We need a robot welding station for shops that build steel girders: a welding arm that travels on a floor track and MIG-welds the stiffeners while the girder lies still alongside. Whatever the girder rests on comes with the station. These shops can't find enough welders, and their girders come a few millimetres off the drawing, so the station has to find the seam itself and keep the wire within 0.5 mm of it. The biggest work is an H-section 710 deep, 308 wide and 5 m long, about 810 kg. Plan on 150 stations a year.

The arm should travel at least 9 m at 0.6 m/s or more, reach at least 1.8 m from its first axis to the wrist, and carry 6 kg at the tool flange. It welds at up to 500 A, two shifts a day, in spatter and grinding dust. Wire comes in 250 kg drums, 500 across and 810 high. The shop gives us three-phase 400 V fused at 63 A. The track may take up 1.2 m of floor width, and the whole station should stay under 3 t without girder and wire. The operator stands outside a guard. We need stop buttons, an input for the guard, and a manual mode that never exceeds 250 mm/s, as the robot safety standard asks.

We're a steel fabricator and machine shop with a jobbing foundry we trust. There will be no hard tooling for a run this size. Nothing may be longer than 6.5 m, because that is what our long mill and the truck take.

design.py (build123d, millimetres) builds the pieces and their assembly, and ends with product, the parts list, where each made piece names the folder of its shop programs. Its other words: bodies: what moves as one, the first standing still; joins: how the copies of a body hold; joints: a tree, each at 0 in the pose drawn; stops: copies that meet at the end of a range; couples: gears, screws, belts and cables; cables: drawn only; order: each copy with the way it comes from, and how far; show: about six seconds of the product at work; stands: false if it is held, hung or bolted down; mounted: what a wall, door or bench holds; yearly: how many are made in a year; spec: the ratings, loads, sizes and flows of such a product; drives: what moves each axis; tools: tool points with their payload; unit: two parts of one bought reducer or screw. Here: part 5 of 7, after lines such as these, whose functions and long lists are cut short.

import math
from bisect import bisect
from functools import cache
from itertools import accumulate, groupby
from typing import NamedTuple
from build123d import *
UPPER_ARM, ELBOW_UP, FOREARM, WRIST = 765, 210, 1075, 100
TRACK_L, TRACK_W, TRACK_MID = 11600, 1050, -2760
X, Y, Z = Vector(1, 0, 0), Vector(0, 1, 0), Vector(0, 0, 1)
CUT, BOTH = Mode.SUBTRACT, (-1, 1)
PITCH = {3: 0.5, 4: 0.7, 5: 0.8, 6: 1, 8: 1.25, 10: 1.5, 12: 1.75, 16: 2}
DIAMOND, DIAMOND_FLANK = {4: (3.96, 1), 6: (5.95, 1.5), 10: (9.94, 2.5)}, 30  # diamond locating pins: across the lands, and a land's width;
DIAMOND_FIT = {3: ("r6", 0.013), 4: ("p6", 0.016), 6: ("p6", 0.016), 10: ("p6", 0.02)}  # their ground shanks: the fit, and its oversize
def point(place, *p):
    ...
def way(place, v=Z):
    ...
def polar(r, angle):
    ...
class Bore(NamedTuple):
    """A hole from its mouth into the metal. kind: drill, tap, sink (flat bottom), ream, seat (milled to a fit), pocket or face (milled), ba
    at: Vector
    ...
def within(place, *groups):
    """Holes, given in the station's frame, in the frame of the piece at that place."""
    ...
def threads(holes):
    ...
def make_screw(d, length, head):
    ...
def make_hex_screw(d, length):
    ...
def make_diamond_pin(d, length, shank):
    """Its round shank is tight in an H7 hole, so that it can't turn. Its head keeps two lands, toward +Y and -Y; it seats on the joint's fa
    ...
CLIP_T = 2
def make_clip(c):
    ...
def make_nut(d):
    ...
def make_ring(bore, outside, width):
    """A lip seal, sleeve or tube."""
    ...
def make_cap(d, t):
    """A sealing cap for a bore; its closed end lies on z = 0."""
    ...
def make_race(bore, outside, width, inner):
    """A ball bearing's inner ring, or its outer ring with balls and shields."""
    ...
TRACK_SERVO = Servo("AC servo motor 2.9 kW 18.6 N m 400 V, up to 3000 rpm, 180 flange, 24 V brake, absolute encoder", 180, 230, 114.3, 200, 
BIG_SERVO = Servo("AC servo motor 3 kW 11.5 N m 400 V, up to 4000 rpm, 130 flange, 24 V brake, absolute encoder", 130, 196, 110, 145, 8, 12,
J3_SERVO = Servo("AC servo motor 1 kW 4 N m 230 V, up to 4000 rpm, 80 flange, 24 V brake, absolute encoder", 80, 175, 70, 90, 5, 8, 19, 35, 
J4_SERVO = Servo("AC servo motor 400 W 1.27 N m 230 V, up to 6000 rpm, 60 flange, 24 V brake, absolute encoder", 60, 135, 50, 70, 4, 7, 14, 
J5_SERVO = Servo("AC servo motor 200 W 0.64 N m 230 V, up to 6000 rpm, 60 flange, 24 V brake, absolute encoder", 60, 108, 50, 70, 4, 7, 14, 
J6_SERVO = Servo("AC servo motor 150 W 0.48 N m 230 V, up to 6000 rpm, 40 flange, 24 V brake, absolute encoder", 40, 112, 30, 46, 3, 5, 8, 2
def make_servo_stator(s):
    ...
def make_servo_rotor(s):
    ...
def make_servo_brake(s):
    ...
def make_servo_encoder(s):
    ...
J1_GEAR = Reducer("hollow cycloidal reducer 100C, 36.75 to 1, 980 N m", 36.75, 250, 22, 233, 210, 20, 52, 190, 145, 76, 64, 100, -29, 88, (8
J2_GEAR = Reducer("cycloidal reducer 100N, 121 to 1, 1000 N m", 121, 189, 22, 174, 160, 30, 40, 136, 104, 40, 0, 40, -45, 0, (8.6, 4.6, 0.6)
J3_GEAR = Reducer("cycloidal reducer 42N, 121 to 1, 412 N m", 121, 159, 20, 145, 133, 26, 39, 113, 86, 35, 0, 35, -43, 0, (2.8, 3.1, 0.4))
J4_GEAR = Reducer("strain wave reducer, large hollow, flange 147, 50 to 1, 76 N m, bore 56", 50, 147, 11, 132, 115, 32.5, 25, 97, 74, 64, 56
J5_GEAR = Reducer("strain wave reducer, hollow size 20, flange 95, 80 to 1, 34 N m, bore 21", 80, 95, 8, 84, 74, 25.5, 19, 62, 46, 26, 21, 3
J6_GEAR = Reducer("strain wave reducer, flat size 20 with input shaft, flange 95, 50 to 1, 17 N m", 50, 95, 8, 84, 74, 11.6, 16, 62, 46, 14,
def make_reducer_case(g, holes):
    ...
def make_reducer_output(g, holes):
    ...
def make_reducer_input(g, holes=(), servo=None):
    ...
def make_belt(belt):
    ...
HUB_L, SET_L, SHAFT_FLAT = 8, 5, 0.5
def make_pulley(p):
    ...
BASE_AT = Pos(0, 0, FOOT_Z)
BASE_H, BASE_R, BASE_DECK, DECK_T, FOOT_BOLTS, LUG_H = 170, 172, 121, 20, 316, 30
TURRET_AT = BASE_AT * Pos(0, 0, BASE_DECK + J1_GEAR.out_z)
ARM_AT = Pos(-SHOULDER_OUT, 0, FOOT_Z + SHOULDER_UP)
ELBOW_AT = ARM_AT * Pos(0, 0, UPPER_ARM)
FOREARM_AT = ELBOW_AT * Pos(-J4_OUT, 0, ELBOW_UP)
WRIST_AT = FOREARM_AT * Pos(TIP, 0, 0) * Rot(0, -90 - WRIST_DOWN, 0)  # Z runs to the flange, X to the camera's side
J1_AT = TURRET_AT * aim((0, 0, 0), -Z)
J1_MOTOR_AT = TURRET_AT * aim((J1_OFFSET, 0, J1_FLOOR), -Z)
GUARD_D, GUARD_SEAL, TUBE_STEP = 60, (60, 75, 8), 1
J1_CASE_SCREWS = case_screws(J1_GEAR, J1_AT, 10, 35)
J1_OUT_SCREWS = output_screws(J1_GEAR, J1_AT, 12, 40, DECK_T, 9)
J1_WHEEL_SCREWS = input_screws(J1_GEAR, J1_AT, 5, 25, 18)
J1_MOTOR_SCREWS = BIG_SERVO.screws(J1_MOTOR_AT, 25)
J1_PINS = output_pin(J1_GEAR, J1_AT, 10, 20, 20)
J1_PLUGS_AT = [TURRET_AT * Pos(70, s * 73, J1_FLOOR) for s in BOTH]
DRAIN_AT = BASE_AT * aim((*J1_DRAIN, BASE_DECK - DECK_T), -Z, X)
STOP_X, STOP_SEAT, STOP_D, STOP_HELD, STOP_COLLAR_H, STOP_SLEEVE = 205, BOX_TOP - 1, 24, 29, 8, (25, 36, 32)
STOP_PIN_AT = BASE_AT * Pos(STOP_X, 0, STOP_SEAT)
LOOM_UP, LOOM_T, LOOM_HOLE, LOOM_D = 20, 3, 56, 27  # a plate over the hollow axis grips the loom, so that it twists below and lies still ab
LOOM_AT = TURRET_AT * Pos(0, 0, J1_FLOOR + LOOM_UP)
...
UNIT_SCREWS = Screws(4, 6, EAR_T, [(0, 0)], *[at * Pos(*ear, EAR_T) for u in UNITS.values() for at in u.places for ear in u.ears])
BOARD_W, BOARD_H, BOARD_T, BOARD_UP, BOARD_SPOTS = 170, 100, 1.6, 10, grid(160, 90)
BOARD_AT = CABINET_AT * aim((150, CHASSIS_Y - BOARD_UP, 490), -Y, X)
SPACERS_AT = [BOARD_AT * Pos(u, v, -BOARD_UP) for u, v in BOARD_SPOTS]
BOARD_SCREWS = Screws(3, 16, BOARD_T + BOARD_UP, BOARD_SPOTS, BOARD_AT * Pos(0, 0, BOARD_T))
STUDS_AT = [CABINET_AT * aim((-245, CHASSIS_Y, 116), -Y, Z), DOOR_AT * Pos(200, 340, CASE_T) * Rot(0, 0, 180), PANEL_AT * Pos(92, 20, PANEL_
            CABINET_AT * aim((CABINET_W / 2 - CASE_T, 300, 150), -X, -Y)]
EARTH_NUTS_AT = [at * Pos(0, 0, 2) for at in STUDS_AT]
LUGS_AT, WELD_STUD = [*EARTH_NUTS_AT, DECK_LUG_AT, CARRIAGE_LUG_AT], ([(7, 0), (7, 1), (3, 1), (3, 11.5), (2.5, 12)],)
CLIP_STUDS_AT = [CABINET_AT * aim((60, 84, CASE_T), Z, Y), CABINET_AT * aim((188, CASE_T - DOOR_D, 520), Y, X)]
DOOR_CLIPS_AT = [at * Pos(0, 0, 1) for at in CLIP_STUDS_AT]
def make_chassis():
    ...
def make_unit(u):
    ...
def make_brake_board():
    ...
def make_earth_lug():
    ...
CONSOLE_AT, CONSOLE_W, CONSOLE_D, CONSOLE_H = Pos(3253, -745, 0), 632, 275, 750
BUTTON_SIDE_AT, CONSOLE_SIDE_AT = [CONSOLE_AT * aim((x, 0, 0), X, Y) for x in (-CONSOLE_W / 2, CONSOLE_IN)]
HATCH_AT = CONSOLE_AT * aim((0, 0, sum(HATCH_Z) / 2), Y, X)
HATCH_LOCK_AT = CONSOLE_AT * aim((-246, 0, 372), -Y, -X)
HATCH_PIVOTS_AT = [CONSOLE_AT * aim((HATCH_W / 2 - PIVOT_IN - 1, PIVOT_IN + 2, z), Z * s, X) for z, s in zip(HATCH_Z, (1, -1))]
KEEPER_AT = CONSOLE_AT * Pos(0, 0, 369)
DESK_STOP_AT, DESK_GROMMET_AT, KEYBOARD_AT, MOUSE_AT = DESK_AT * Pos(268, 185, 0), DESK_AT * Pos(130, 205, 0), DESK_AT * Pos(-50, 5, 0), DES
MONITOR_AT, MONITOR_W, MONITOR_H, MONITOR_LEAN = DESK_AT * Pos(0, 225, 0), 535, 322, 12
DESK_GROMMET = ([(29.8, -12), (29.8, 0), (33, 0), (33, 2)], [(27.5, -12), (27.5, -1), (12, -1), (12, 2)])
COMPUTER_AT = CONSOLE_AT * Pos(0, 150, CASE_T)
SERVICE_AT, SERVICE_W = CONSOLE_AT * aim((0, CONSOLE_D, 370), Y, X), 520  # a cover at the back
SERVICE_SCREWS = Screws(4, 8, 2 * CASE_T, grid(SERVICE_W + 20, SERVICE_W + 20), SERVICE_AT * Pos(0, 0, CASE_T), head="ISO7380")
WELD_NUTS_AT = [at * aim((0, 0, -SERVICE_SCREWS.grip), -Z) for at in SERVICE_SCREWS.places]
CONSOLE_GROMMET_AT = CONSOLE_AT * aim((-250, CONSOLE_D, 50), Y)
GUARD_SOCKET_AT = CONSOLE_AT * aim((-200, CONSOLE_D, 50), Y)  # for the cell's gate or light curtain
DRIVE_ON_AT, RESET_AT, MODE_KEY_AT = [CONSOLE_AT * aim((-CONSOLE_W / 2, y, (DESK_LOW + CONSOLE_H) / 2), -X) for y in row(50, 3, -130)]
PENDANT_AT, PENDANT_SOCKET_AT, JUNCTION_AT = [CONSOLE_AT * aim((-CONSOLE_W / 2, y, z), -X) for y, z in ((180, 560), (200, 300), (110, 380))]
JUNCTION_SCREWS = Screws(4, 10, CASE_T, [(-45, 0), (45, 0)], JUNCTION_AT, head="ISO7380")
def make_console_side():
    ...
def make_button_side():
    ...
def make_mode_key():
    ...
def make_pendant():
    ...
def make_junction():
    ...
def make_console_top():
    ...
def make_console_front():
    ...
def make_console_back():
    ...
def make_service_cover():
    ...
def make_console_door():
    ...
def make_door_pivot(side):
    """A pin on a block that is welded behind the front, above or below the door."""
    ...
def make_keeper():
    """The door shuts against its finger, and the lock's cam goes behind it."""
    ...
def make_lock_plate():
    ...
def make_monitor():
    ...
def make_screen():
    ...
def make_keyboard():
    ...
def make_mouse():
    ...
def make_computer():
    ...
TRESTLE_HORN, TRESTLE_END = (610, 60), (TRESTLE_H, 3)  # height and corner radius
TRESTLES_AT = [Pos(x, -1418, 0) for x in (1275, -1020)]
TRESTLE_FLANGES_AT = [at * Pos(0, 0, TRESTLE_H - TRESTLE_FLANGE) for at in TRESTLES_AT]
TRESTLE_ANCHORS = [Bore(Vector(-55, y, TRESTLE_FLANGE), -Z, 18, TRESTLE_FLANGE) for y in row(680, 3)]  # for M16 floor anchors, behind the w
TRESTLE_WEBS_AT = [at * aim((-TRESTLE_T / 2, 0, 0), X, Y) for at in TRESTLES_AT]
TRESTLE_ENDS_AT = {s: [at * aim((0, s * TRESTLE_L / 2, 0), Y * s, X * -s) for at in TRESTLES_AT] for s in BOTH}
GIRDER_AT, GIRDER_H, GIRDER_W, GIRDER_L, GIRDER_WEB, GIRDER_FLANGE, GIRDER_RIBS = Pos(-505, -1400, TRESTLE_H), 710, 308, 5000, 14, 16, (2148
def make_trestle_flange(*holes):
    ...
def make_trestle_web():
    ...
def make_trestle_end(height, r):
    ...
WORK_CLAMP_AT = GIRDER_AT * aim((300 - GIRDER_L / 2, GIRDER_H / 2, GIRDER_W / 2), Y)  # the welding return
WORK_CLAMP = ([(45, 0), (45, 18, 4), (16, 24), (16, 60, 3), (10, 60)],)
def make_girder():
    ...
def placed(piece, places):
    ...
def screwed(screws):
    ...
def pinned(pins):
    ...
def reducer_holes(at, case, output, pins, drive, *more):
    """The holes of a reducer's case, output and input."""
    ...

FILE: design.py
J1_HOLES = reducer_holes(J1_AT, J1_CASE_SCREWS, J1_OUT_SCREWS, J1_PINS, J1_WHEEL_SCREWS.tapped(), Bore(point(DRAIN_AT, 0, 0, -DECK_T), Z, 6, J1_GEAR.out_z))
J2_HOLES, J3_HOLES = reducer_holes(J2_AT, J2_CASE_SCREWS, J2_OUT_SCREWS, J2_PINS, J2_GEAR_SCREWS.clear(7)), reducer_holes(J3_AT, J3_CASE_SCREWS, J3_OUT_SCREWS, J3_PINS, J3_GEAR_SCREWS.clear(7))
J4_HOLES, J5_HOLES = reducer_holes(J4_AT, J4_CASE_SCREWS, J4_OUT_SCREWS, J4_PINS, J4_PULLEY_SCREWS.tapped()), reducer_holes(J5_AT, J5_CASE_SCREWS, J5_OUT_SCREWS, J5_PINS, J5_PULLEY_SCREWS.tapped())
J6_HOLES = within(J6_AT, J6_CASE_SCREWS.clear()), within(J6_AT, J6_OUT_SCREWS.tapped()), [J6_INPUT_FLAT]


if __name__ == "__main__":
    assembly = Compound(children=[
        *placed(make_sleeper(), SLEEPERS_AT),  # Sleeper
        *placed(make_tube(*BEAM_TUBE, BEAM_THREADS, BEAM_VENTS), BEAMS_AT),  # Bed beam
        *placed(make_rail_strip(-1), STRIPS_AT[-1]),  # Rail strip
        *placed(make_rail_strip(1), STRIPS_AT[1]),  # Rack strip
        *placed(make_end_plate(), END_PLATES_AT),  # End plate
        *placed(make_splice_plate(), SPLICE_PLATES_AT),  # Splice plate
        *placed(make_trough(), [*TROUGHS_AT, *GLIDES_AT]),  # Chain trough
        *placed(make_tube(*STOOL_TUBE), STOOLS_AT),  # Trough stool
        *screwed(SPLICE_SCREWS),  # Splice screw
        *placed(make_nut(12), SPLICE_NUTS_AT),  # Splice nut
        *pinned(SPLICE_PINS),  # Splice pin
        *placed(make_turned(LEVELLING_FOOT), LEVELS_AT),  # Levelling foot
        *placed(make_nut(16), LEVEL_NUTS_AT),  # Foot nut
        *placed(make_rail(), RAILS_AT),  # Rail
        *screwed(RAIL_SCREWS),  # Rail screw
        *placed(make_rack(), RACKS_AT),  # Rack
        *screwed(RACK_SCREWS),  # Rack screw
        *pinned(RACK_PINS),  # Rack pin
        *placed(make_turned(BUFFER), BUFFERS_AT),  # Buffer
        *placed(make_track_cover(), COVERS_AT),  # Track cover
        *screwed(COVER_SCREWS),  # Track cover screw
        *placed(make_foot_housing(), HOUSINGS_AT),  # Foot housing
        *screwed(HOUSING_SCREWS),  # Foot housing screw
        Pos(0, 0, 0) * make_drag_chain(),  # Drag chain-1
        Pos(0, 0, 0) * make_chain_head(),  # Chain head-1
        *screwed(CHAIN_FOOT_SCREWS),  # Chain foot screw
        *placed(make_nut(5), CHAIN_NUTS_AT),  # Chain foot nut
        *placed(make_guide_block(), BLOCKS_AT),  # Guide block
        *placed(make_riser(), RISERS_AT),  # Riser
        CARRIAGE_AT * make_carriage_plate(),  # Carriage plate-1
        *screwed(BLOCK_SCREWS),  # Block screw
        DECK_AT * make_tube(*PEDESTAL_TUBE),  # Pedestal-1
        PAD_AT * make_arm_pad(),  # Arm pad-1
        *placed(make_carriage_rib(), RIBS_AT),  # Carriage rib
        CROSS_BAR_AT * make_cross_bar(),  # Cross bar-1
        *placed(make_striker(), STRIKERS_AT),  # Striker
        CHAIN_BLOCK_AT * make_chain_block(),  # Chain block-1
        *screwed(CHAIN_HEAD_SCREWS),  # Chain head screw
        DRIVE_PLATE_AT * make_drive_plate(),  # Drive plate-1
        *screwed(DRIVE_SCREWS),  # Drive plate screw
        *placed(make_ring(*DRIVE_WASHER), DRIVE_WASHERS_AT),  # Drive plate washer
        *placed(make_jack_block(), JACK_BLOCKS_AT),  # Jack block
        *placed(make_hex_screw(8, 35), JACKS_AT),  # Jack screw
        *placed(make_nut(8), JACK_NUTS_AT),  # Jack nut
        GEARBOX_AT * make_gearbox_case(),  # Gearbox case-1
        GEARBOX_AT * PINION_TURN * make_gearbox_output(),  # Gearbox output-1
        TRACK_MOTOR_AT * make_gearbox_input(),  # Gearbox input-1
        *screwed(GEARBOX_SCREWS),  # Gearbox screw
        TRACK_PINION_AT * make_pinion(TRACK_SPUR),  # Track pinion-1
        TRACK_PINION_AT * TRACK_SPUR.set_screw * make_screw(8, 8, "ISO4026"),  # Track pinion set screw-1
        PINION_WASHER_AT * make_ring(*PINION_WASHER),  # Pinion washer-1
        PINION_SCREW_AT * make_hex_screw(12, 30),  # Pinion screw-1
        TRACK_MOTOR_AT * make_servo_stator(TRACK_SERVO),  # Track stator-1
        TRACK_MOTOR_AT * make_servo_brake(TRACK_SERVO),  # Track brake-1
        TRACK_MOTOR_AT * make_servo_encoder(TRACK_SERVO),  # Track encoder-1
        TRACK_MOTOR_AT * make_servo_rotor(TRACK_SERVO),  # Track rotor-1
        *screwed(TRACK_MOTOR_SCREWS),  # Track motor screw
        DECK_AT * make_deck(),  # Deck-1
        *placed(make_skirt(), SKIRTS_AT),  # Deck skirt
        *placed(make_deck_end(), DECK_ENDS_AT),  # Deck end
        *placed(make_drum_ring(), RINGS_AT),  # Drum ring
        *screwed(DECK_SCREWS),  # Deck screw
        Pos(0, 0, 0) * make_cleaner_stand(),  # Cleaner stand-1
        STAND_WEB_AT * make_stand_web(),  # Stand web-1
        CLEANER_FOOT * make_cleaner_post(),  # Cleaner post-1
        CLEANER_PLATE_AT * make_cleaner_plate(),  # Cleaner plate-1
        CLEANER_AT * make_cleaner(),  # Torch cleaner-1
        CLEANER_AT * make_cleaner_clamp(),  # Nozzle clamp-1
        *screwed(CLEANER_SCREWS),  # Cleaner screw
        CLEANER_PLATE_AT * make_spatter_tray(),  # Spatter tray-1
        *screwed(TRAY_SCREWS),  # Tray screw
        DRUM_AT * make_turned(DRUM),  # Wire drum-1
        DRUM_AT * make_hood_band(),  # Hood band-1
        DRUM_AT * make_turned(HOOD),  # Hood-1
        DRUM_AT * make_turned(OUTLET),  # Hood outlet-1
        POST_AT * make_post_foot(),  # Post foot-1
        POST_AT * Pos(0, 0, POST_FOOT_T) * make_tube(*POST_TUBE),  # Post-1
        CAP_AT * make_post_cap(),  # Post cap-1
        PIVOT_AT * make_turned(PIVOT),  # Jib pivot-1
        *screwed(POST_SCREWS),  # Post screw
        JIB_AT * make_tube(*JIB_TUBE, JIB_HOLES),  # Jib-1
        *placed(make_jib_cap(), JIB_CAPS_AT),  # Jib cap
        BALANCER_AT * make_balancer(),  # Balancer-1
        BALANCER_AT * make_balancer_hook(),  # Balancer hook-1
        *screwed(BALANCER_SCREWS),  # Balancer screw
        WELDER_AT * make_cooler(),  # Water cooler-1
        *screwed(COOLER_SCREWS),  # Cooler screw
        WELDER_AT * make_welder(),  # Power source-1
        *screwed(WELDER_SCREWS),  # Power source screw
        PUMP_AT * make_oil_pump(),  # Oil pump-1
        *screwed(PUMP_SCREWS),  # Oil pump screw
        CABINET_AT * make_cabinet_shell(),  # Cabinet shell-1
        CABINET_AT * make_cabinet_floor(),  # Cabinet floor-1
        CABINET_AT * make_cabinet_top(),  # Cabinet top-1
        CABINET_AT * make_chassis(),  # Mounting plate-1
        *placed(make_ring(8, 25, BOSS_L), BOSSES_AT),  # Plate boss
        *screwed(CHASSIS_SCREWS),  # Mounting plate screw
        *screwed(CABINET_SCREWS),  # Cabinet screw
        *placed(make_unit(UNITS["Large drive"]), UNITS["Large drive"].places),  # Large drive
        *placed(make_unit(UNITS["Elbow drive"]), UNITS["Elbow drive"].places),  # Elbow drive
        *placed(make_unit(UNITS["Wrist drive"]), UNITS["Wrist drive"].places),  # Wrist drive
        *placed(make_unit(UNITS["Controller"]), UNITS["Controller"].places),  # Controller
        *placed(make_unit(UNITS["Power supply"]), UNITS["Power supply"].places),  # Power supply
        *placed(make_unit(UNITS["Safety relay"]), UNITS["Safety relay"].places),  # Safety relay
        *placed(make_unit(UNITS["Breaker"]), UNITS["Breaker"].places),  # Breaker
        *placed(make_unit(UNITS["Line filter"]), UNITS["Line filter"].places),  # Line filter
        *placed(make_unit(UNITS["Contactor"]), UNITS["Contactor"].places),  # Contactor
        *placed(make_unit(UNITS["Branch breaker"]), UNITS["Branch breaker"].places),  # Branch breaker
        *placed(make_unit(UNITS["Fuse block"]), UNITS["Fuse block"].places),  # Fuse block
        *placed(make_unit(UNITS["Braking resistor"]), UNITS["Braking resistor"].places),  # Braking resistor
        *placed(make_unit(UNITS["Terminal row"]), UNITS["Terminal row"].places),  # Terminal row
        *placed(make_unit(UNITS["Signal row"]), UNITS["Signal row"].places),  # Signal row
        *placed(make_unit(UNITS["Mains terminal"]), UNITS["Mains terminal"].places),  # Mains terminal
        *placed(make_unit(UNITS["Track battery"]), UNITS["Track battery"].places),  # Track battery
        *screwed(UNIT_SCREWS),  # Unit screw
        BOARD_AT * make_brake_board(),  # Brake board-1
        *placed(make_ring(3.2, 6, BOARD_UP), SPACERS_AT),  # Board spacer
        *screwed(BOARD_SCREWS),  # Board screw
        *placed(make_earth_lug(), LUGS_AT),  # Earth lug
        FAN_AT * make_fan(),  # Fan-1
        *screwed(FAN_SCREWS),  # Fan screw
        FAN_GUARD_AT * make_fan_guard(),  # Fan guard-1
        *screwed(FAN_GUARD_SCREWS),  # Fan guard screw
        *placed(make_filter_frame(), FILTERS_AT),  # Filter frame
        *placed(make_filter_mat(), FILTERS_AT),  # Filter mat
        *placed(make_filter_grille(), FILTERS_AT),  # Filter grille
        *placed(make_nut(4), FILTER_NUTS_AT),  # Filter nut
        ENTRY_AT * make_cable_entry(),  # Cable entry-1
        *screwed(ENTRY_SCREWS),  # Entry screw
        *placed(make_nut(5), ENTRY_NUTS_AT),  # Entry nut
        RELEASE_AT * make_brake_release(),  # Brake release-1
        *screwed(RELEASE_SCREWS),  # Release screw
        *placed(make_eye_bolt(10), CABINET_EYES_AT),  # Cabinet eye
        *placed(make_nut(10), CABINET_NUTS_AT),  # Eye nut
        TOWER_AT * make_turned(TOWER_FOOT),  # Tower foot-1
        TOWER_AT * Pos(0, 0, TOWER_LENSES[0]) * make_turned(TOWER_LENS),  # Tower red lamp-1
        TOWER_AT * Pos(0, 0, TOWER_LENSES[1]) * make_turned(TOWER_LENS),  # Tower green lamp-1
        TOWER_AT * Pos(0, 0, TOWER_LENSES[2]) * make_turned(TOWER_LENS),  # Tower blue lamp-1
        TOWER_AT * make_turned(TOWER_CAP),  # Tower cap-1
        TOWER_AT * make_turned(PANEL_NUT),  # Tower nut-1
        *placed(make_hinge_pin_leaf(), HINGES_AT),  # Hinge pin leaf
        *placed(make_hinge_door_leaf(), HINGES_AT),  # Hinge door leaf
        *screwed(HINGE_SCREWS),  # Hinge screw
        *placed(make_hinge_plate(), HINGE_PLATES_AT),  # Hinge plate
        DOOR_AT * make_cabinet_door(),  # Cabinet door-1
        DOOR_AT * make_door_seal(),  # Door seal-1
        *placed(make_turned(WELD_STUD), STUDS_AT),  # Earth stud
        *placed(make_nut(6), EARTH_NUTS_AT),  # Earth nut
        *placed(make_turned(WELD_STUD), CLIP_STUDS_AT),  # Clip stud
        *placed(make_clip(BUNDLE_CLIP), DOOR_CLIPS_AT),  # Door clip
        *placed(make_nut(6), [at * Pos(0, 0, CLIP_T) for at in DOOR_CLIPS_AT]),  # Clip nut
        *screwed(EARTH_SCREWS),  # Earth screw
        *screwed(DECK_EARTH_SCREWS),  # Deck earth screw
        *placed(make_lock_case(), [*LOCKS_AT, HATCH_LOCK_AT]),  # Lock case
        *placed(make_lock_plug(), [*LOCKS_AT, HATCH_LOCK_AT]),  # Lock plug
        *placed(make_turned(LOCK_BEZEL), LOCKS_AT),  # Lock bezel
        ISOLATOR_AT * make_isolator_handle(),  # Isolator handle-1
        ISOLATOR_AT * make_isolator(),  # Isolator-1
        *screwed(ISOLATOR_SCREWS),  # Isolator screw
        LAMP_AT * make_turned(LAMP),  # Start button-1
        LAMP_AT * make_switch_block(30, 38, 47),  # Start contacts-1
        *placed(make_turned(STOP_HEAD), [DOOR_STOP_AT, DESK_STOP_AT]),  # Stop button
        *placed(make_turned(STOP_COLLAR), [DOOR_STOP_AT, DESK_STOP_AT]),  # Stop collar
        *placed(make_switch_block(30, 38, 47), [DOOR_STOP_AT, DESK_STOP_AT]),  # Stop contacts
        BASE_AT * make_base(),  # Base-1
        *screwed(FOOT_SCREWS),  # Base screw
        *pinned(FOOT_PINS),  # Base pin

        STOP_PIN_AT * make_turned(STOP_PIN),  # Stop pin-1
        STOP_PIN_AT * Pos(0, 0, STOP_COLLAR_H) * make_ring(*STOP_SLEEVE),  # Stop sleeve-1
        DRAIN_AT * make_drain_elbow(),  # Drain elbow-1
        GREASE_OUTLET_AT * make_turned(GREASE_OUTLET),  # Grease outlet-1
        PANEL_AT * make_connector_panel(),  # Connector panel-1
        *screwed(PANEL_SCREWS),  # Panel screw
        SOCKETS_AT[0] * make_loom_socket(),  # Power socket-1
        *placed(make_loom_socket(), SOCKETS_AT[1:]),  # Loom socket
        *screwed(SOCKET_SCREWS),  # Socket screw
        SOCKETS_AT[0] * make_loom_plug(),  # Power plug-1
        *placed(make_loom_plug(), SOCKETS_AT[1:]),  # Loom plug
        BATTERY_AT * make_battery_box(),  # Encoder battery-1
        *screwed(BATTERY_SCREWS),  # Battery screw
        GUARD_AT * make_turned(GUARD_LINES),  # Cable guard-1
        TURRET_AT * make_turret(),  # Turret-1
        TURRET_AT * Pos(EYE) * make_eye_bolt(16, 24),  # Turret eye-1
        GUARD_SEAL_AT * make_ring(*GUARD_SEAL),  # J1 seal-1
        J1_AT * make_reducer_case(J1_GEAR, J1_HOLES[0]),  # J1 reducer case-1
        J1_AT * make_reducer_output(J1_GEAR, J1_HOLES[1]),  # J1 reducer output-1
        J1_AT * make_reducer_input(J1_GEAR, J1_HOLES[2]),  # J1 reducer input-1
        *screwed(J1_CASE_SCREWS),  # J1 case screw
        *screwed(J1_OUT_SCREWS),  # J1 output screw
        *pinned(J1_PINS),  # J1 pin
        J1_WHEEL_AT * make_j1_wheel(),  # J1 wheel-1
        *screwed(J1_WHEEL_SCREWS),  # J1 wheel screw
        J1_MOTOR_AT * make_servo_stator(BIG_SERVO),  # J1 stator-1
        J1_MOTOR_AT * make_servo_brake(BIG_SERVO),  # J1 brake-1
        J1_MOTOR_AT * make_servo_encoder(BIG_SERVO),  # J1 encoder-1
        J1_ROTOR_AT * make_servo_rotor(BIG_SERVO),  # J1 rotor-1
        *screwed(J1_MOTOR_SCREWS),  # J1 motor screw
        J1_PINION_AT * make_pinion(J1_SPUR),  # J1 pinion-1
        J1_PINION_AT * J1_SPUR.set_screw * make_screw(6, 6, "ISO4026"),  # J1 pinion set screw-1
        LOOM_AT * make_loom_plate(),  # Loom plate-1
        *placed(make_ring(5.3, 10, LOOM_UP), LOOM_SPACERS_AT),  # Loom spacer
        *screwed(LOOM_SCREWS),  # Loom screw
        LOOM_AT * make_turned(LOOM_BUSH),  # Loom bush-1
        *placed(make_clip(LOOM_CLIP), LOOM_CLIPS_AT),  # Loom clip
        LEAD_CLIP_AT * make_clip(LEAD_CLIP),  # Lead clip-1
        *screwed(LOOM_CLIP_SCREWS),  # Loom clip screw
        *placed(make_clip(BUNDLE_CLIP), BUNDLE_CLIPS_AT),  # Bundle clip
        *screwed(BUNDLE_CLIP_SCREWS),  # Bundle clip screw
        J2_SEAL_AT * make_ring(*J2_SEAL),  # J2 seal-1
        J2_AT * make_reducer_case(J2_GEAR, J2_HOLES[0]),  # J2 reducer case-1
        J2_AT * make_reducer_output(J2_GEAR, J2_HOLES[1]),  # J2 reducer output-1
        J2_AT * make_reducer_input(J2_GEAR, J2_HOLES[2], BIG_SERVO),  # J2 reducer input-1
        *screwed(J2_CASE_SCREWS),  # J2 case screw
        *screwed(J2_OUT_SCREWS),  # J2 output screw
        *pinned(J2_PINS),  # J2 pin
        J2_MOTOR_AT * make_servo_stator(BIG_SERVO),  # J2 stator-1
        J2_MOTOR_AT * make_servo_brake(BIG_SERVO),  # J2 brake-1
        J2_MOTOR_AT * make_servo_encoder(BIG_SERVO),  # J2 encoder-1
        J2_MOTOR_AT * make_servo_rotor(BIG_SERVO),  # J2 rotor-1
        *screwed(J2_MOTOR_SCREWS),  # J2 motor screw
        *screwed(J2_GEAR_SCREWS),  # J2 gear screw
        ARM_AT * make_upper_arm(),  # Upper arm-1
        ELBOW_AT * make_elbow(),  # Elbow-1
        NECK_PORT_AT * make_cap(*NECK_PORT),  # Elbow cap-1
        J3_SEAL_AT * make_ring(*J3_SEAL),  # J3 seal-1
        J3_AT * make_reducer_case(J3_GEAR, J3_HOLES[0]),  # J3 reducer case-1
        J3_AT * make_reducer_output(J3_GEAR, J3_HOLES[1]),  # J3 reducer output-1
        J3_AT * make_reducer_input(J3_GEAR, J3_HOLES[2], J3_SERVO),  # J3 reducer input-1
        *screwed(J3_CASE_SCREWS),  # J3 case screw
        *screwed(J3_OUT_SCREWS),  # J3 output screw
        *pinned(J3_PINS),  # J3 pin
        J3_MOTOR_AT * make_servo_stator(J3_SERVO),  # J3 stator-1
        J3_MOTOR_AT * make_servo_brake(J3_SERVO),  # J3 brake-1
        J3_MOTOR_AT * make_servo_encoder(J3_SERVO),  # J3 encoder-1
        J3_MOTOR_AT * make_servo_rotor(J3_SERVO),  # J3 rotor-1
        *screwed(J3_MOTOR_SCREWS),  # J3 motor screw
        *screwed(J3_GEAR_SCREWS),  # J3 gear screw
        *placed(make_screw(8, 10, "ISO4026"), [*J1_PLUGS_AT, *HUB_PLUGS_AT, J2_PLUG_AT, J3_PLUG_AT]),  # Grease plug
        J4_TUBE_AT * make_turned(J4_TUBE_LINES),  # J4 tube-1
        J4_AT * make_reducer_case(J4_GEAR, J4_HOLES[0]),  # J4 reducer case-1
        J4_AT * make_reducer_output(J4_GEAR, J4_HOLES[1]),  # J4 reducer output-1
        J4_AT * make_reducer_input(J4_GEAR, J4_HOLES[2]),  # J4 reducer input-1
        *screwed(J4_CASE_SCREWS),  # J4 case screw
        *screwed(J4_OUT_SCREWS),  # J4 output screw
        *pinned(J4_PINS),  # J4 pin
        J4_PULLEY_AT * make_input_pulley(*J4_PULLEY),  # J4 pulley-1
        *screwed(J4_PULLEY_SCREWS),  # J4 pulley screw
        J4_MOTOR_AT * make_servo_stator(J4_SERVO),  # J4 stator-1
        J4_MOTOR_AT * make_servo_brake(J4_SERVO),  # J4 brake-1
        J4_MOTOR_AT * make_servo_encoder(J4_SERVO),  # J4 encoder-1
        J4_MOTOR_AT * make_servo_rotor(J4_SERVO),  # J4 rotor-1
        *screwed(J4_MOTOR_SCREWS),  # J4 motor screw
        J4_MOTOR_AT * make_motor_plate(J4_PLATE),  # J4 motor plate-1
        *screwed(J4_PLATE_SCREWS),  # J4 plate screw
        J4_DRIVER_AT * make_pulley(J4_DRIVER),  # J4 motor pulley-1
        J4_DRIVER_AT * J4_DRIVER.set_screw * make_screw(4, SET_L, "ISO4026"),  # J4 motor pulley set screw-1
        J4_BELT_AT * make_belt(J4_BELT),  # J4 belt-1
        BELT_COVER_AT * make_belt_cover(),  # Belt cover-1
        *screwed(BELT_COVER_SCREWS),  # Belt cover screw
        MAST_AT * make_mast_foot(),  # Bar foot-1
        MAST_AT * Pos(0, 0, MAST_T) * make_tube(*MAST_TUBE),  # Bar post-1
        BAR_AT * make_hose_bar(),  # Hose bar-1
        *screwed(MAST_SCREWS),  # Bar screw
        *placed(make_hose_clamp(), CLAMPS_AT),  # Hose clamp
        *screwed(CLAMP_SCREWS),  # Clamp screw
        ELBOW_AT * make_feeder_shelf(),  # Feeder shelf-1
        *screwed(SHELF_SCREWS),  # Shelf screw
        FEEDER_AT * make_feeder(),  # Wire feeder-1
        FEEDER_AT * make_feeder_motor(),  # Feeder motor-1
        *screwed(FEEDER_SCREWS),  # Feeder screw
        FOREARM_AT * make_forearm(),  # Forearm-1
        LINER_AT * make_j4_liner(),  # J4 liner-1
        *screwed(LINER_SCREWS),  # Liner screw
        FOREARM_AT * make_side_cover(-1),  # Near cover-1
        FOREARM_AT * make_side_cover(1),  # Far cover-1
        *screwed(NEAR_COVER_SCREWS),  # Near cover screw
        *screwed(FAR_COVER_SCREWS),  # Far cover screw
        J5_AT * make_reducer_case(J5_GEAR, J5_HOLES[0]),  # J5 reducer case-1
        J5_AT * make_reducer_output(J5_GEAR, J5_HOLES[1]),  # J5 reducer output-1
        J5_AT * make_reducer_input(J5_GEAR, J5_HOLES[2]),  # J5 reducer input-1
        *screwed(J5_CASE_SCREWS),  # J5 case screw
        *screwed(J5_OUT_SCREWS),  # J5 output screw
        *pinned(J5_PINS),  # J5 pin
        J5_PULLEY_AT * make_input_pulley(*J5_PULLEY),  # J5 pulley-1
        *screwed(J5_PULLEY_SCREWS),  # J5 pulley screw
        J5_SERVO_AT * make_servo_stator(J5_SERVO),  # J5 stator-1
        J5_SERVO_AT * make_servo_brake(J5_SERVO),  # J5 brake-1
        J5_SERVO_AT * make_servo_encoder(J5_SERVO),  # J5 encoder-1
        J5_SERVO_AT * make_servo_rotor(J5_SERVO),  # J5 rotor-1
        J5_MOTOR_AT * make_motor_plate(J5_PLATE),  # J5 motor plate-1
        *screwed(J5_MOTOR_SCREWS),  # J5 motor screw
        *screwed(J5_PLATE_SCREWS),  # J5 plate screw
        J5_DRIVER_AT * make_pulley(J5_DRIVER),  # J5 motor pulley-1
        J5_DRIVER_AT * J5_DRIVER.set_screw * make_screw(4, SET_L, "ISO4026"),  # J5 motor pulley set screw-1
        J6_SERVO_AT * make_servo_stator(J6_SERVO),  # J6 stator-1
        J6_SERVO_AT * make_servo_brake(J6_SERVO),  # J6 brake-1
        J6_SERVO_AT * make_servo_encoder(J6_SERVO),  # J6 encoder-1
        J6_SERVO_AT * make_servo_rotor(J6_SERVO),  # J6 rotor-1
        J6_MOTOR_AT * make_motor_plate(J6_PLATE),  # J6 motor plate-1
        *screwed(J6_MOTOR_SCREWS),  # J6 motor screw
        *screwed(J6_PLATE_SCREWS),  # J6 plate screw
        J6_DRIVER_AT * make_pulley(J6_DRIVER),  # J6 motor pulley-1
        J6_DRIVER_AT * J6_DRIVER.set_screw * make_screw(4, SET_L, "ISO4026"),  # J6 motor pulley set screw-1
        J5_BELT_AT * make_belt(J5_BELT),  # J5 belt-1
        J6_BELT_1_AT * make_belt(J6_BELT_1),  # J6 motor belt-1
        J6_BELT_2_AT * make_belt(J6_BELT_2),  # J6 wrist belt-1
        IDLER_AT * make_turned(STUB_LINES, STUB_HOLES),  # Idler stub-1
        *screwed(IDLER_SCREWS),  # Idler screw
        IDLER_AT * make_idler(),  # Idler pulley-1
        *placed(make_race(*IDLER_BEARING, False), IDLER_BEARINGS_AT),  # Idler bearing outer ring
        *placed(make_race(*IDLER_BEARING, True), IDLER_BEARINGS_AT),  # Idler bearing inner ring
        IDLER_AT * Pos(0, 0, STUB_TOP) * make_ring(4.3, 12, 1),  # Stub washer-1
        *screwed(STUB_SCREWS),  # Stub screw
        WRIST_AT * make_wrist_body(),  # Wrist body-1
        EAR_AT * make_wrist_ear(),  # Wrist ear-1
        *screwed(EAR_SCREWS),  # Ear screw
        *pinned(EAR_PINS),  # Ear pin
        *pinned(EAR_DIAMONDS),  # Diamond pin
        *placed(make_screw(6, 6, "ISO4026"), WRIST_PLUGS_AT),  # Wrist plug
        *placed(make_cap(*END_CAP), END_CAPS_AT),  # End cap
        JOURNAL_SHIM_AT * make_journal_shim(),  # Journal shim-1
        JOURNAL_AT * make_turned(JOURNAL_LINES, JOURNAL_HOLES),  # Journal-1
        *screwed(JOURNAL_SCREWS),  # Journal screw
        JOURNAL_BEARING_AT * make_race(*JOURNAL_BEARING, False),  # Journal bearing outer ring-1
        JOURNAL_BEARING_AT * make_race(*JOURNAL_BEARING, True),  # Journal bearing inner ring-1
        J6_DRIVEN_AT * make_pulley(J6_DRIVEN),  # J6 shaft pulley-1
        J6_DRIVEN_AT * J6_DRIVEN.set_screw * make_screw(4, SET_L, "ISO4026"),  # J6 shaft pulley set screw-1
        J6_AT * make_reducer_case(J6_GEAR, J6_HOLES[0]),  # J6 reducer case-1
        J6_AT * make_reducer_output(J6_GEAR, J6_HOLES[1]),  # J6 reducer output-1
        J6_AT * make_reducer_input(J6_GEAR, J6_HOLES[2]),  # J6 reducer input-1
        *screwed(J6_CASE_SCREWS),  # J6 case screw
        *screwed(J6_OUT_SCREWS),  # J6 output screw
        J6_HUB_AT * make_turned(J6_HUB_LINES, J6_HUB_CUTS, J6_HUB_THREAD),  # J6 hub-1
        HUB_SHIM_AT * make_ring(*HUB_SHIM),  # Hub shim-1
        WHEEL_AT * make_bevel_wheel(),  # Bevel wheel-1
        *screwed(WHEEL_SCREWS),  # Bevel wheel screw
        BEVEL_RING_AT * make_bevel_ring(),  # Bevel ring-1
        *screwed(RING_SCREWS),  # Bevel ring screw
        SPINDLE_SEAL_AT * make_ring(*SPINDLE_SEAL),  # Spindle seal-1
        SPINDLE_BEARING_AT * make_race(*SPINDLE_BEARING, False),  # Spindle bearing outer ring-1
        SPINDLE_BEARING_AT * make_race(*SPINDLE_BEARING, True),  # Spindle bearing inner ring-1
        RETAINER_AT * make_retainer(),  # Retainer-1
        *screwed(RETAINER_SCREWS),  # Retainer screw
        WRIST_AT * make_turned(FLANGE_LINES, FLANGE_HOLES),  # Tool flange-1
        *pinned(FLANGE_PINS),  # Flange pin

        WRIST_AT * make_turned(ADAPTER_LINES, ADAPTER_CUTS, ADAPTER_HOLES),  # Torch adapter-1
        *screwed(ADAPTER_SCREWS),  # Adapter screw
        WRIST_AT * make_collision_sensor(),  # Collision sensor-1
        WRIST_AT * make_turned(TORCH_BODY),  # Torch body-1
        WRIST_AT * make_turned(TORCH_NUT),  # Torch nut-1
        WRIST_AT * make_torch_neck(),  # Torch neck-1
        NOZZLE_AT * make_turned(NOZZLE),  # Gas nozzle-1
        NOZZLE_AT * make_turned(CONTACT_TIP),  # Contact tip-1
        *screwed(SENSOR_SCREWS),  # Sensor screw
        *pinned(SENSOR_PINS),  # Sensor pin
        WRIST_AT * make_camera_bracket(),  # Camera bracket-1
        *screwed(BRACKET_SCREWS),  # Bracket screw
        *pinned(BRACKET_PINS),  # Bracket pin
        *pinned(BRACKET_DIAMONDS),  # Diamond pin
        CAMERA_AT * make_camera(),  # Seam camera-1
        *screwed(CAMERA_SCREWS),  # Camera screw
        BUTTON_SIDE_AT * make_button_side(),  # Button side-1
        CONSOLE_SIDE_AT * make_console_side(),  # Console side-1
        CONSOLE_AT * make_console_top(),  # Console top-1
        CONSOLE_AT * make_console_front(),  # Console front-1
        CONSOLE_AT * make_console_back(),  # Console back-1
        SERVICE_AT * make_service_cover(),  # Service cover-1
        *screwed(SERVICE_SCREWS),  # Service cover screw
        *placed(make_nut(4), WELD_NUTS_AT),  # Weld nut
        KEEPER_AT * make_keeper(),  # Door keeper-1
        HATCH_AT * make_console_door(),  # Console door-1
        HATCH_PIVOTS_AT[0] * make_door_pivot(1),  # Lower door pivot-1
        HATCH_PIVOTS_AT[1] * make_door_pivot(-1),  # Upper door pivot-1
        HATCH_LOCK_AT * make_lock_plate(),  # Lock plate-1
        CONSOLE_GROMMET_AT * make_turned(GROMMET),  # Console grommet-1
        RESET_AT * make_turned(LAMP),  # Reset button-1
        RESET_AT * make_switch_block(30, 38, 47),  # Reset contacts-1
        DRIVE_ON_AT * make_turned(LAMP),  # Drive button-1
        DRIVE_ON_AT * make_switch_block(30, 38, 47),  # Drive contacts-1
        MODE_KEY_AT * make_mode_key(),  # Mode key-1
        MODE_KEY_AT * make_switch_block(30, 38, 47),  # Mode contacts-1
        PENDANT_AT * make_pendant(),  # Pendant-1
        PENDANT_SOCKET_AT * make_turned(GUARD_SOCKET),  # Pendant socket-1
        PENDANT_SOCKET_AT * make_turned(PANEL_NUT),  # Pendant socket nut-1
        JUNCTION_AT * make_junction(),  # Console terminals-1
        *screwed(JUNCTION_SCREWS),  # Terminal box screw
        GUARD_SOCKET_AT * make_turned(GUARD_SOCKET),  # Guard socket-1
        GUARD_SOCKET_AT * make_turned(PANEL_NUT),  # Guard socket nut-1
        DESK_GROMMET_AT * make_turned(DESK_GROMMET),  # Desk grommet-1
        COMPUTER_AT * make_computer(),  # Computer-1
        MONITOR_AT * make_monitor(),  # Monitor-1
        MONITOR_AT * make_screen(),  # Screen-1
        KEYBOARD_AT * make_keyboard(),  # Keyboard-1
        MOUSE_AT * make_mouse(),  # Mouse-1
        *placed(make_trestle_flange(), TRESTLE_FLANGES_AT),  # Trestle flange
        *placed(make_trestle_flange(TRESTLE_ANCHORS), TRESTLES_AT),  # Trestle foot
        *placed(make_trestle_web(), TRESTLE_WEBS_AT),  # Trestle web
        *placed(make_trestle_end(*TRESTLE_HORN), TRESTLE_ENDS_AT[-1]),  # Trestle horn
        *placed(make_trestle_end(*TRESTLE_END), TRESTLE_ENDS_AT[1]),  # Trestle end
        GIRDER_AT * make_girder(),  # Girder-1
        WORK_CLAMP_AT * make_turned(WORK_CLAMP),  # Work clamp-1
    ])

S235, DC01, C45, GEAR_STEEL, IRON = "mild steel S235", "steel DC01", "steel C45", "case-hardening steel 16MnCr5", "ductile iron"
A356, AL6061, AL5052 = "aluminium A356", "aluminium 6061-T6", "aluminium 5052-H32"
ORANGE, GREY, WHITE, BLACK = "#e07a2c paint", "#454a52 paint", "#e9eaea paint", "#222224 paint"
STEEL, BLACKENED, ZINC, ALUMINIUM, RUBBER, PLASTIC, GREEN = "steel", "blackened steel", "zinc steel", "aluminium", "black rubber", "black plastic", "green plastic"
GUIDE, CAM_LOCK, TOWER = "profile rail and carriage 35, flanged, ball guide", "cam lock 19 x 22 with flats of 16, cam 46 and adjustable by 3, with a detent at both ends", "signal tower 24 V 5 W, three lamps"
TORCH, CLEANER = "robot MIG torch 500 A, water cooled, 45 degree neck, with collision sensor", "torch cleaning station, pneumatic, 24 V valve"
DRUM_HOOD, CONNECTOR = "pay-off hood for a 500 drum, with a lever clamp ring", "keyed rectangular connector, 42 pole, 500 V 16 A: bulkhead socket and latched plug"
POWER_CONNECTOR = "keyed rectangular connector, 9 poles 690 V 40 A, 6 poles 16 A and earth: bulkhead socket and latched plug"
DRAG_CHAIN, FILTER = "drag chain 140 wide inside, 56 pitch, bend radius 100, with end brackets", "cabinet filter 148 x 148 for a 120 fan, IP54: frame, mat and clip-on grille"
BEVEL_PAIR = "bevel gear pair module 2, 47 and 34 teeth, case hardened and lapped to 0.03 of backlash, bored to order"
HINGE = "cabinet hinge 44 high with a riveted pin, one leaf to weld and one to screw, with a stop at 120 degrees"
JOURNAL_RACE, SPINDLE_RACE = "ball bearing 6807 2RS, 35 x 47 x 7", "crossed roller bearing 60 x 76 x 8, sealed"
SCREWS = {
    "Splice screw": SPLICE_SCREWS, "Rail screw": RAIL_SCREWS, "Rack screw": RACK_SCREWS, "Track cover screw": COVER_SCREWS, "Foot housing screw": HOUSING_SCREWS, "Chain foot screw": CHAIN_FOOT_SCREWS,
    "Block screw": BLOCK_SCREWS, "Chain head screw": CHAIN_HEAD_SCREWS, "Drive plate screw": DRIVE_SCREWS, "Gearbox screw": GEARBOX_SCREWS, "Track motor screw": TRACK_MOTOR_SCREWS,
    "Deck screw": DECK_SCREWS, "Cleaner screw": CLEANER_SCREWS, "Tray screw": TRAY_SCREWS, "Post screw": POST_SCREWS, "Balancer screw": BALANCER_SCREWS, "Cooler screw": COOLER_SCREWS,
    "Power source screw": WELDER_SCREWS, "Oil pump screw": PUMP_SCREWS, "Cabinet screw": CABINET_SCREWS, "Unit screw": UNIT_SCREWS, "Board screw": BOARD_SCREWS, "Fan screw": FAN_SCREWS,
    "Fan guard screw": FAN_GUARD_SCREWS, "Base screw": FOOT_SCREWS, "Panel screw": PANEL_SCREWS, "Socket screw": SOCKET_SCREWS, "Battery screw": BATTERY_SCREWS, "J1 case screw": J1_CASE_SCREWS,
    "J1 output screw": J1_OUT_SCREWS, "J1 wheel screw": J1_WHEEL_SCREWS, "J1 motor screw": J1_MOTOR_SCREWS, "Loom screw": LOOM_SCREWS, "J2 case screw": J2_CASE_SCREWS, "J2 output screw": J2_OUT_SCREWS,
    "J2 motor screw": J2_MOTOR_SCREWS, "J2 gear screw": J2_GEAR_SCREWS, "J3 case screw": J3_CASE_SCREWS, "J3 output screw": J3_OUT_SCREWS, "J3 motor screw": J3_MOTOR_SCREWS,
    "J3 gear screw": J3_GEAR_SCREWS, "J4 case screw": J4_CASE_SCREWS, "J4 output screw": J4_OUT_SCREWS, "J4 pulley screw": J4_PULLEY_SCREWS, "J4 motor screw": J4_MOTOR_SCREWS, "Bar screw": MAST_SCREWS,
    "Clamp screw": CLAMP_SCREWS, "Shelf screw": SHELF_SCREWS, "Feeder screw": FEEDER_SCREWS, "Near cover screw": NEAR_COVER_SCREWS, "Far cover screw": FAR_COVER_SCREWS, "J5 case screw": J5_CASE_SCREWS,
    "J5 output screw": J5_OUT_SCREWS, "J5 pulley screw": J5_PULLEY_SCREWS, "J5 motor screw": J5_MOTOR_SCREWS, "J5 plate screw": J5_PLATE_SCREWS, "J6 motor screw": J6_MOTOR_SCREWS,
    "J6 plate screw": J6_PLATE_SCREWS, "Idler screw": IDLER_SCREWS, "Stub screw": STUB_SCREWS, "Journal screw": JOURNAL_SCREWS, "Bevel ring screw": RING_SCREWS, "J6 case screw": J6_CASE_SCREWS,
    "J6 output screw": J6_OUT_SCREWS, "Adapter screw": ADAPTER_SCREWS, "Sensor screw": SENSOR_SCREWS, "Bracket screw": BRACKET_SCREWS, "Camera screw": CAMERA_SCREWS,
    "Service cover screw": SERVICE_SCREWS, "Mounting plate screw": CHASSIS_SCREWS, "Entry screw": ENTRY_SCREWS, "Release screw": RELEASE_SCREWS, "Loom clip screw": LOOM_CLIP_SCREWS,
    "Bundle clip screw": BUNDLE_CLIP_SCREWS, "J4 plate screw": J4_PLATE_SCREWS, "Belt cover screw": BELT_COVER_SCREWS, "Ear screw": EAR_SCREWS, "Retainer screw": RETAINER_SCREWS,
    "Earth screw": EARTH_SCREWS, "Deck earth screw": DECK_EARTH_SCREWS, "Liner screw": LINER_SCREWS, "Bevel wheel screw": WHEEL_SCREWS, "Hinge screw": HINGE_SCREWS, "Isolator screw": ISOLATOR_SCREWS, "Terminal box screw": JUNCTION_SCREWS}
PINS = {"Splice pin": SPLICE_PINS, "Rack pin": RACK_PINS, "Base pin": FOOT_PINS, "J1 pin": J1_PINS, "J2 pin": J2_PINS, "J3 pin": J3_PINS, "J4 pin": J4_PINS, "J5 pin": J5_PINS, "Ear pin": EAR_PINS,
        "Flange pin": FLANGE_PINS, "Sensor pin": SENSOR_PINS, "Bracket pin": BRACKET_PINS}
COPIES = {
    "Sleeper": 11, "Bed beam": 4, "Rail strip": 6, "Rack strip": 6, "End plate": 2, "Splice plate": 2, "Chain trough": 6, "Trough stool": 6, "Splice nut": 6, "Levelling foot": 22, "Foot nut": 22,
    "Rail": 6, "Rack": RACK_COUNT, "Buffer": 4, "Track cover": 8, "Foot housing": 22, "Chain foot nut": 2, "Guide block": 6, "Riser": 6, "Carriage rib": 2, "Striker": 4, "Deck skirt": 2, "Deck end": 2, "Drum ring": 2,
    "Jib cap": 2, "Large drive": 3, "Wrist drive": 3, "Contactor": 2, "Branch breaker": 2, "Board spacer": 4, "Earth lug": len(LUGS_AT), "Cabinet eye": 2, "Eye nut": 2, "Hinge pin leaf": 3,
    "Hinge door leaf": 3, "Hinge plate": 3, "Earth stud": len(STUDS_AT), "Earth nut": len(STUDS_AT), "Lock case": 3, "Lock plug": 3, "Lock bezel": 2, "Stop button": 2, "Stop collar": 2, "Stop contacts": 2, "Loom socket": 2, "Loom plug": 2,
    "Loom spacer": 2, "Grease plug": 6, "Hose clamp": 2, "Idler bearing outer ring": 2, "Idler bearing inner ring": 2,
    "Weld nut": 4, "Trestle flange": 2, "Trestle foot": 2, "Trestle web": 2, "Trestle horn": 2, "Trestle end": 2, "Drive plate washer": 4, "Jack block": 2, "Jack screw": 2, "Jack nut": 2,
    "Plate boss": 4, "Filter frame": 2, "Filter mat": 2, "Filter grille": 2, "Filter nut": 4, "Entry nut": 4, "Loom clip": 3, "Bundle clip": 2, "Clip stud": 2, "Door clip": 2, "Clip nut": 2, "Wrist plug": 2, "End cap": 2,
    "Diamond pin": len(EAR_DIAMONDS.places + BRACKET_DIAMONDS.places),
    **{name: len(s.places) for name, s in (SCREWS | PINS).items()}}


def each(*names):
    """All copies of these pieces; a copy's name stands for itself."""
    return [copy for name in names for copy in ([name] if "-" in name else [f"{name}-{k + 1}" for k in range(COPIES.get(name, 1))])]


def some(name, *numbers):
    return [f"{name}-{k}" for k in numbers]


def made(folder, material, finish):
    return {"folder": folder, "material": material, "finish": finish}


def bought(name, material, finish, grams, **words):
    return {"bought": name, "material": material, "finish": finish, "grams": round(grams, 1), **words}


def pin_piece(p):
    if not p.diamond:
        return {"bought": f"ISO2338 {p.d}x{p.length}"}
    across, land = DIAMOND[p.d]
    return bought(f"diamond locating pin {p.d} x {p.length}, shank {p.shank} {DIAMOND_FIT[p.shank][0]}, head {across} with lands of {land}, hardened and ground", "steel", STEEL, make_diamond_pin(p.d, p.length, p.shank).volume * 0.00785)


def male(d, z0, z1, pitch=None):
    return [{"male": True, "d": d, "pitch": pitch or PITCH[d], "from": [0, 0, z0], "to": [0, 0, z1]}]


def female(*sizes):
    return [{**male(*sizes)[0], "male": False}]


STEM_THREAD, RING_THREAD = male(22, -14, 0, 1.5), female(22, -18, -CASE_T, 1.5)
MOTOR_PARTS = (("stator", 0.55, BLACK), ("brake", 0.16, BLACK), ("encoder", 0.07, PLASTIC), ("rotor", 0.22, STEEL))


def servo_pieces(joint, s):
    return {f"{joint} {part}": bought(s.name, "steel", finish, 1000 * s.kg * share, threads=threads(s.end_thread * (part == "rotor"))) for part, share, finish in MOTOR_PARTS}


def reducer_pieces(joint, g, holes):
    return {f"{joint} reducer {part}": bought(g.name, "steel", BLACKENED, 1000 * kg, threads=threads(own)) for part, kg, own in zip(("case", "output", "input"), g.kg, holes)}


def motor(joint):
    return [f"{joint} {part}" for part, _, _ in MOTOR_PARTS]


def reducer(joint):
    return [f"{joint} reducer {part}" for part in ("case", "output", "input")]


def rings(name, k=1):
    return [f"{name} outer ring-{k}", f"{name} inner ring-{k}"]


def joined(how, first, *others):
    return [[a, b, how] for a in each(first) for b in each(*others)]


def hinge(name, on, place, limits=None, moves=None, **words):
    """A hinge about the Z of a place."""
    return {"name": name, "type": "hinge", "on": on, "moves": moves or name, "at": list(place.position), "axis": list(way(place)), **({"range": limits} if limits else {}), **words}


def put(names, side=None, travel=0, **words):
    names = [names] if isinstance(names, str) else names
    return {"put": [copy for name in names for copy in ([name] if name[0] == "@" else each(name))], **({"from": list(side), "travel": travel} if side else {}), **words}


def screw(*names, travel=0):
    """Each kind of screw along its axis, a step for each way that they point."""
    steps = []
    for name in names:
        sides = {}
        for copy, at in zip(each(name), SCREWS[name].places):
            sides.setdefault(tuple(round(c, 5) for c in way(at)), []).append(copy)
        steps += [put(copies, side, travel or SCREWS[name].length + 2) for side, copies in sides.items()]
    return steps


def group(name, *steps):
    return {"group": name, "steps": list(steps)}


def motor_on_plate(joint, side, at, pulley):
    return group(f"{joint} motor", put(motor(joint)), put(f"{joint} motor plate", side, 45), *screw(f"{joint} motor screw"),
                 put(f"{joint} motor pulley", side, 35), put(f"{joint} motor pulley set screw", way(at * pulley.set_screw), 12))


def wrist_motor(joint, side, at, pulley):
    return [motor_on_plate(joint, side, at, pulley), put(f"@{joint} motor", side, 130), *screw(f"{joint} plate screw")]


def clipped(name, *copies):
    """Each clip, and the screw of the same number."""
    return [put(f"{name}{part}-{k}", Y, 14) for k in copies for part in ("", " screw")]


def earth_stud(k):
    return [put(f"Earth {part}-{k}", way(STUDS_AT[k - 1]), 20) for part in ("stud", "lug", "nut")]


def door_clip(k, *path):
    return [put(f"{name}-{k}", path=list(path)) for name in ("Clip stud", "Door clip", "Clip nut")]


def on(body, place, *points):
    return [(body, point(place, *p)) for p in points]


def cable(d, *stretches, finish=RUBBER):
    """A cable through points (body, place); it heads from each toward its neighbours."""
    stops = [stop for stretch in stretches for stop in stretch]
    runs = [(b[1] - a[1]).normalized() for a, b in zip(stops, stops[1:])]
    return {"d": d, "finish": finish, "through": [[body, [round(c, 1) for c in p], [round(c, 3) for c in (a + b).normalized()]] for (body, p), a, b in zip(stops, runs[:1] + runs, runs + runs[-1:])]}


def lane(stops, r, angle, across=Y):
    """The same way, r to one side of it."""
    shifted = []
    for before, (body, p), after in zip(stops[:1] + stops, stops, stops[1:] + stops[-1:]):
        heading = (after[1] - before[1]).normalized()
        across = (across - heading * across.dot(heading)).normalized()
        u, v = polar(r, angle)
        shifted.append((body, p + across * u + heading.cross(across) * v))
    return shifted


def plug(body, place, servo, power, out=30):
    x, y, z = servo.plug(power)
    return on(body, place, (x + out, y, z), (x, y, z))


def terminal(name, k=0, v=-0.3):
    """Out of a unit's front, in the cabinet."""
    return [("carriage", UNITS[name].front(k, v) - Y * out) for out in (0, 40)]


def entry(name):
    """Out through the cabinet's cable entry."""
    u, v, _ = ENTRY[name].at
    return on("carriage", ENTRY_AT, (u, v, -50), (u, v, 0), (u, v, 45))


def through_clip(body, place, clip, toward):
    eye, along = point(place, *clip.eye), way(place, Y) * (clip.wide / 2 + 4)
    return [(body, eye + along * (s if along.dot(toward) > 0 else -s)) for s in BOTH]


def behind(place, deep, body="cabinet door"):
    return on(body, place, (0, 0, -deep - 40), (0, 0, -deep))


# The arm's leads: up the hollow J1, round the shoulder, inside the upper arm, over the elbow, and through the hollow J4. Between two clips they cross each axis on its line, in a sleeve
UP_J1 = on("carriage", BASE_AT, (190, -10, 52), (60, 0, 45), (0, 0, 100), (0, 0, 200)) + on("turret", TURRET_AT, (0, 0, 84), (0, 0, 120))

OUT_OF_TURRET = on("turret", TURRET_AT, (-32, -22, 172), (-35, -30, 225), (8, -25, 238))
OVER_J2 = (through_clip("turret", LOOM_CLIPS_AT[0], LOOM_CLIP, -X) + on("turret", TURRET_AT, (-80, 206, 102), (-132, 236, 170), (-150, 240, 255))
           + on("upper arm", ARM_AT, (4, 200, 8), (32, 157, 100), (70, 154, 300)) + through_clip("upper arm", LOOM_CLIPS_AT[1], LOOM_CLIP, Z))
OVER_J3 = (on("upper arm", ARM_AT, (66, 155, 490), (36, 154, 640), (12, 150, 715), (0, 180, 770)) + on("elbow", ELBOW_AT, (0, 196, 60), (-6, 160, 116), (-24, 100, 112))
           + through_clip("elbow", LOOM_CLIPS_AT[2], LOOM_CLIP, Z))
TO_ELBOW = OUT_OF_TURRET + on("turret", TURRET_AT, (24, 50, 200), (38, 120, 142), (34, 178, 112)) + OVER_J2 + OVER_J3
THROUGH_J4 = on("elbow", ELBOW_AT, (J4_BACK + 14, 0, ELBOW_UP), (J4_BACK - 20, 0, ELBOW_UP)) + on("forearm", FOREARM_AT, (10, 0, 0), (-32, 0, 0))
IN_FOREARM = on("forearm", FOREARM_AT, (-120, -24, -6), (-262, -22, 10), (-292, -26, 22)) + through_clip("forearm", LEAD_CLIP_AT, LEAD_CLIP, -X)
LEAD_WAYS = (  # servo, its place and body, the diameters of its power and encoder leads, the way that they share, and the last bend
    (BIG_SERVO, J1_MOTOR_AT, "turret", (9, 6), OUT_OF_TURRET, on("turret", TURRET_AT, (18, 40, 250), (70, 84, 245), (190, 70, 240))),
    (BIG_SERVO, J2_MOTOR_AT, "turret", (9, 6), [], on("turret", TURRET_AT, (-35, -22, 156), (-105, -70, 170), (-122, -112, 168))),
    (J3_SERVO, J3_MOTOR_AT, "elbow", (7, 5), TO_ELBOW, on("elbow", ELBOW_AT, (-78, 44, 168), (-52, 0, 154), (-8, -70, 128))),
    (J4_SERVO, J4_MOTOR_AT, "elbow", (5, 5), TO_ELBOW, on("elbow", ELBOW_AT, (-76, 44, 166), (-48, 0, 146), (-16, -45, 125), (-25, -85, 92))),
    (J5_SERVO, J5_SERVO_AT, "forearm", (5, 5), TO_ELBOW, on("forearm", FOREARM_AT, (-346, -26, 18))),
    (J6_SERVO, J6_SERVO_AT, "forearm", (5, 5), TO_ELBOW, on("forearm", FOREARM_AT, (-348, -12, 20), (-396, 18, 28), (-411, 16, 50))))


def arm_way(k, n, thick=False):
    """The way of lead n to motor k, each in a lane of its own."""
    start = lane(UP_J1, 4.5, 180 * k) if thick else lane(UP_J1, 11, 110 * n)
    wrist = on("elbow", ELBOW_AT, (-80, 44, 172), (-74, 14, 190)) + lane(THROUGH_J4, (J4_TUBE[0] + LINER[1]) / 4, 90 + 16 * (n % 5 - 2)) + lane(IN_FOREARM, 3.5, 72 * n) if k > 3 else []
    return start + (lane(LEAD_WAYS[k][4], 7, 110 * n) if LEAD_WAYS[k][4] else []) + wrist


ARM_LEADS = [
    *[cable(d, on("carriage", SOCKETS_AT[2 if side else k // 3], (0, 10 * k - 25, -14), (0, 10 * k - 25, -50)), arm_way(k, 2 * k + side, d > 8),
            [(body, p + Z * 7 * side) for _, p in bend], plug(body, at, servo, not side, 24 if k < 5 else 8))
      for k, (servo, at, body, sizes, _, bend) in enumerate(LEAD_WAYS) for side, d in enumerate(sizes)],
    cable(LOOM_CLIP.d, OVER_J2, OVER_J3)]


def up_to_cleaner(x):
    return on("carriage", Pos(0, x, 0), (228, -225, 440), (90, -235, 480)) + on("carriage", CLEANER_FOOT * Pos(x, 0, 0), (0, 85, -160), (0, 38, -150), (0, 4, -110), (0, 0, 160), (0, 0, 211))


def to_lug(body, k):
    return on(body, LUGS_AT[k - 1], (60, 0, 90), (34, 0, 30), (22, 0, 2))


def earth_to(body, place, servo):
    """To the earth screw on a motor's side."""
    return on(body, place, (servo.square / 2 + 24, 0, servo.brake_z + 8), (servo.square / 2, 0, servo.brake_z + 8))


# The door's loom runs along the cabinet's floor, and rises beside the hinges in a free bow between its two clips, which lets the door open fully; the door's earth wire has a loop of its own
ALONG_FLOOR = on("carriage", CABINET_AT, (-60, 116, 26), (10, 111, 23)) + through_clip("carriage", DOOR_CLIPS_AT[0], BUNDLE_CLIP, X)
DOOR_LOOM = (ALONG_FLOOR + on("carriage", CABINET_AT, (115, 115, 27), (185, 155, 65), (220, 205, 155), (225, 185, 265), (222, 110, 330), (218, 40, 390)) + on("cabinet door", CABINET_AT, (215, 4, 470))
             + through_clip("cabinet door", DOOR_CLIPS_AT[1], BUNDLE_CLIP, Z) + on("cabinet door", CABINET_AT, (213, 4, 570)))
TO_ISOLATOR = on("cabinet door", CABINET_AT, (190, 42, 640), (128, 128, 668), (62, 160, 668), (8, 138, 668)) + behind(ISOLATOR_AT, 75)
EARTH_WIRES = [
    cable(8, terminal("Mains terminal"), to_lug("carriage", 1), finish=GREEN), cable(8, terminal("Mains terminal", 0, 0.3), terminal("Terminal row")[::-1], finish=GREEN),
    cable(8, terminal("Mains terminal"), entry("welder earth"), on("carriage", WELDER_AT, (-505, -290, 215), (-480, -190, 200), (-340, -110, 330), (-240, -115, 350)), finish=GREEN),
    cable(6, terminal("Terminal row"), on("carriage", CABINET_AT, (-60, 270, 60), (-110, 160, 30)), lane(ALONG_FLOOR, 14, 245), on("carriage", CABINET_AT, (115, 100, 20), (150, 110, 90), (140, 170, 190), (110, 190, 250), (90, 150, 260)),
          on("cabinet door", CABINET_AT, (105, 110, 195)), to_lug("cabinet door", 2), finish=GREEN),
    cable(6, terminal("Terminal row"), entry("base earth"), to_lug("carriage", 3), finish=GREEN),
    cable(8, terminal("Mains terminal"), on("carriage", CABINET_AT, (-120, 290, 150)), to_lug("carriage", 5), finish=GREEN),
    *[cable(8, terminal("Mains terminal"), entry(name), to_lug("carriage", k), finish=GREEN) for name, k in (("carriage earth", 7), ("deck earth", 6))],
    cable(8, on("frame", Pos(TRACK_MID, 0, 0), (-420, 700, 12), (-400, 240, 12)), on("frame", LUGS_AT[3], (140, 0, 4), (22, 0, 2)), finish=GREEN),
    *[cable(4, on("carriage", SOCKETS_AT[k // 3], (10, 5 * k - 10, -14), (10, 5 * k - 10, -50)), arm_way(k, n), LEAD_WAYS[k][5], earth_to(LEAD_WAYS[k][2], LEAD_WAYS[k][1], LEAD_WAYS[k][0]), finish=GREEN)
      for k, n in ((1, 2), (3, 0), (4, 12))]]

HOOK = point(BALANCER_AT, 0, 14, -222)
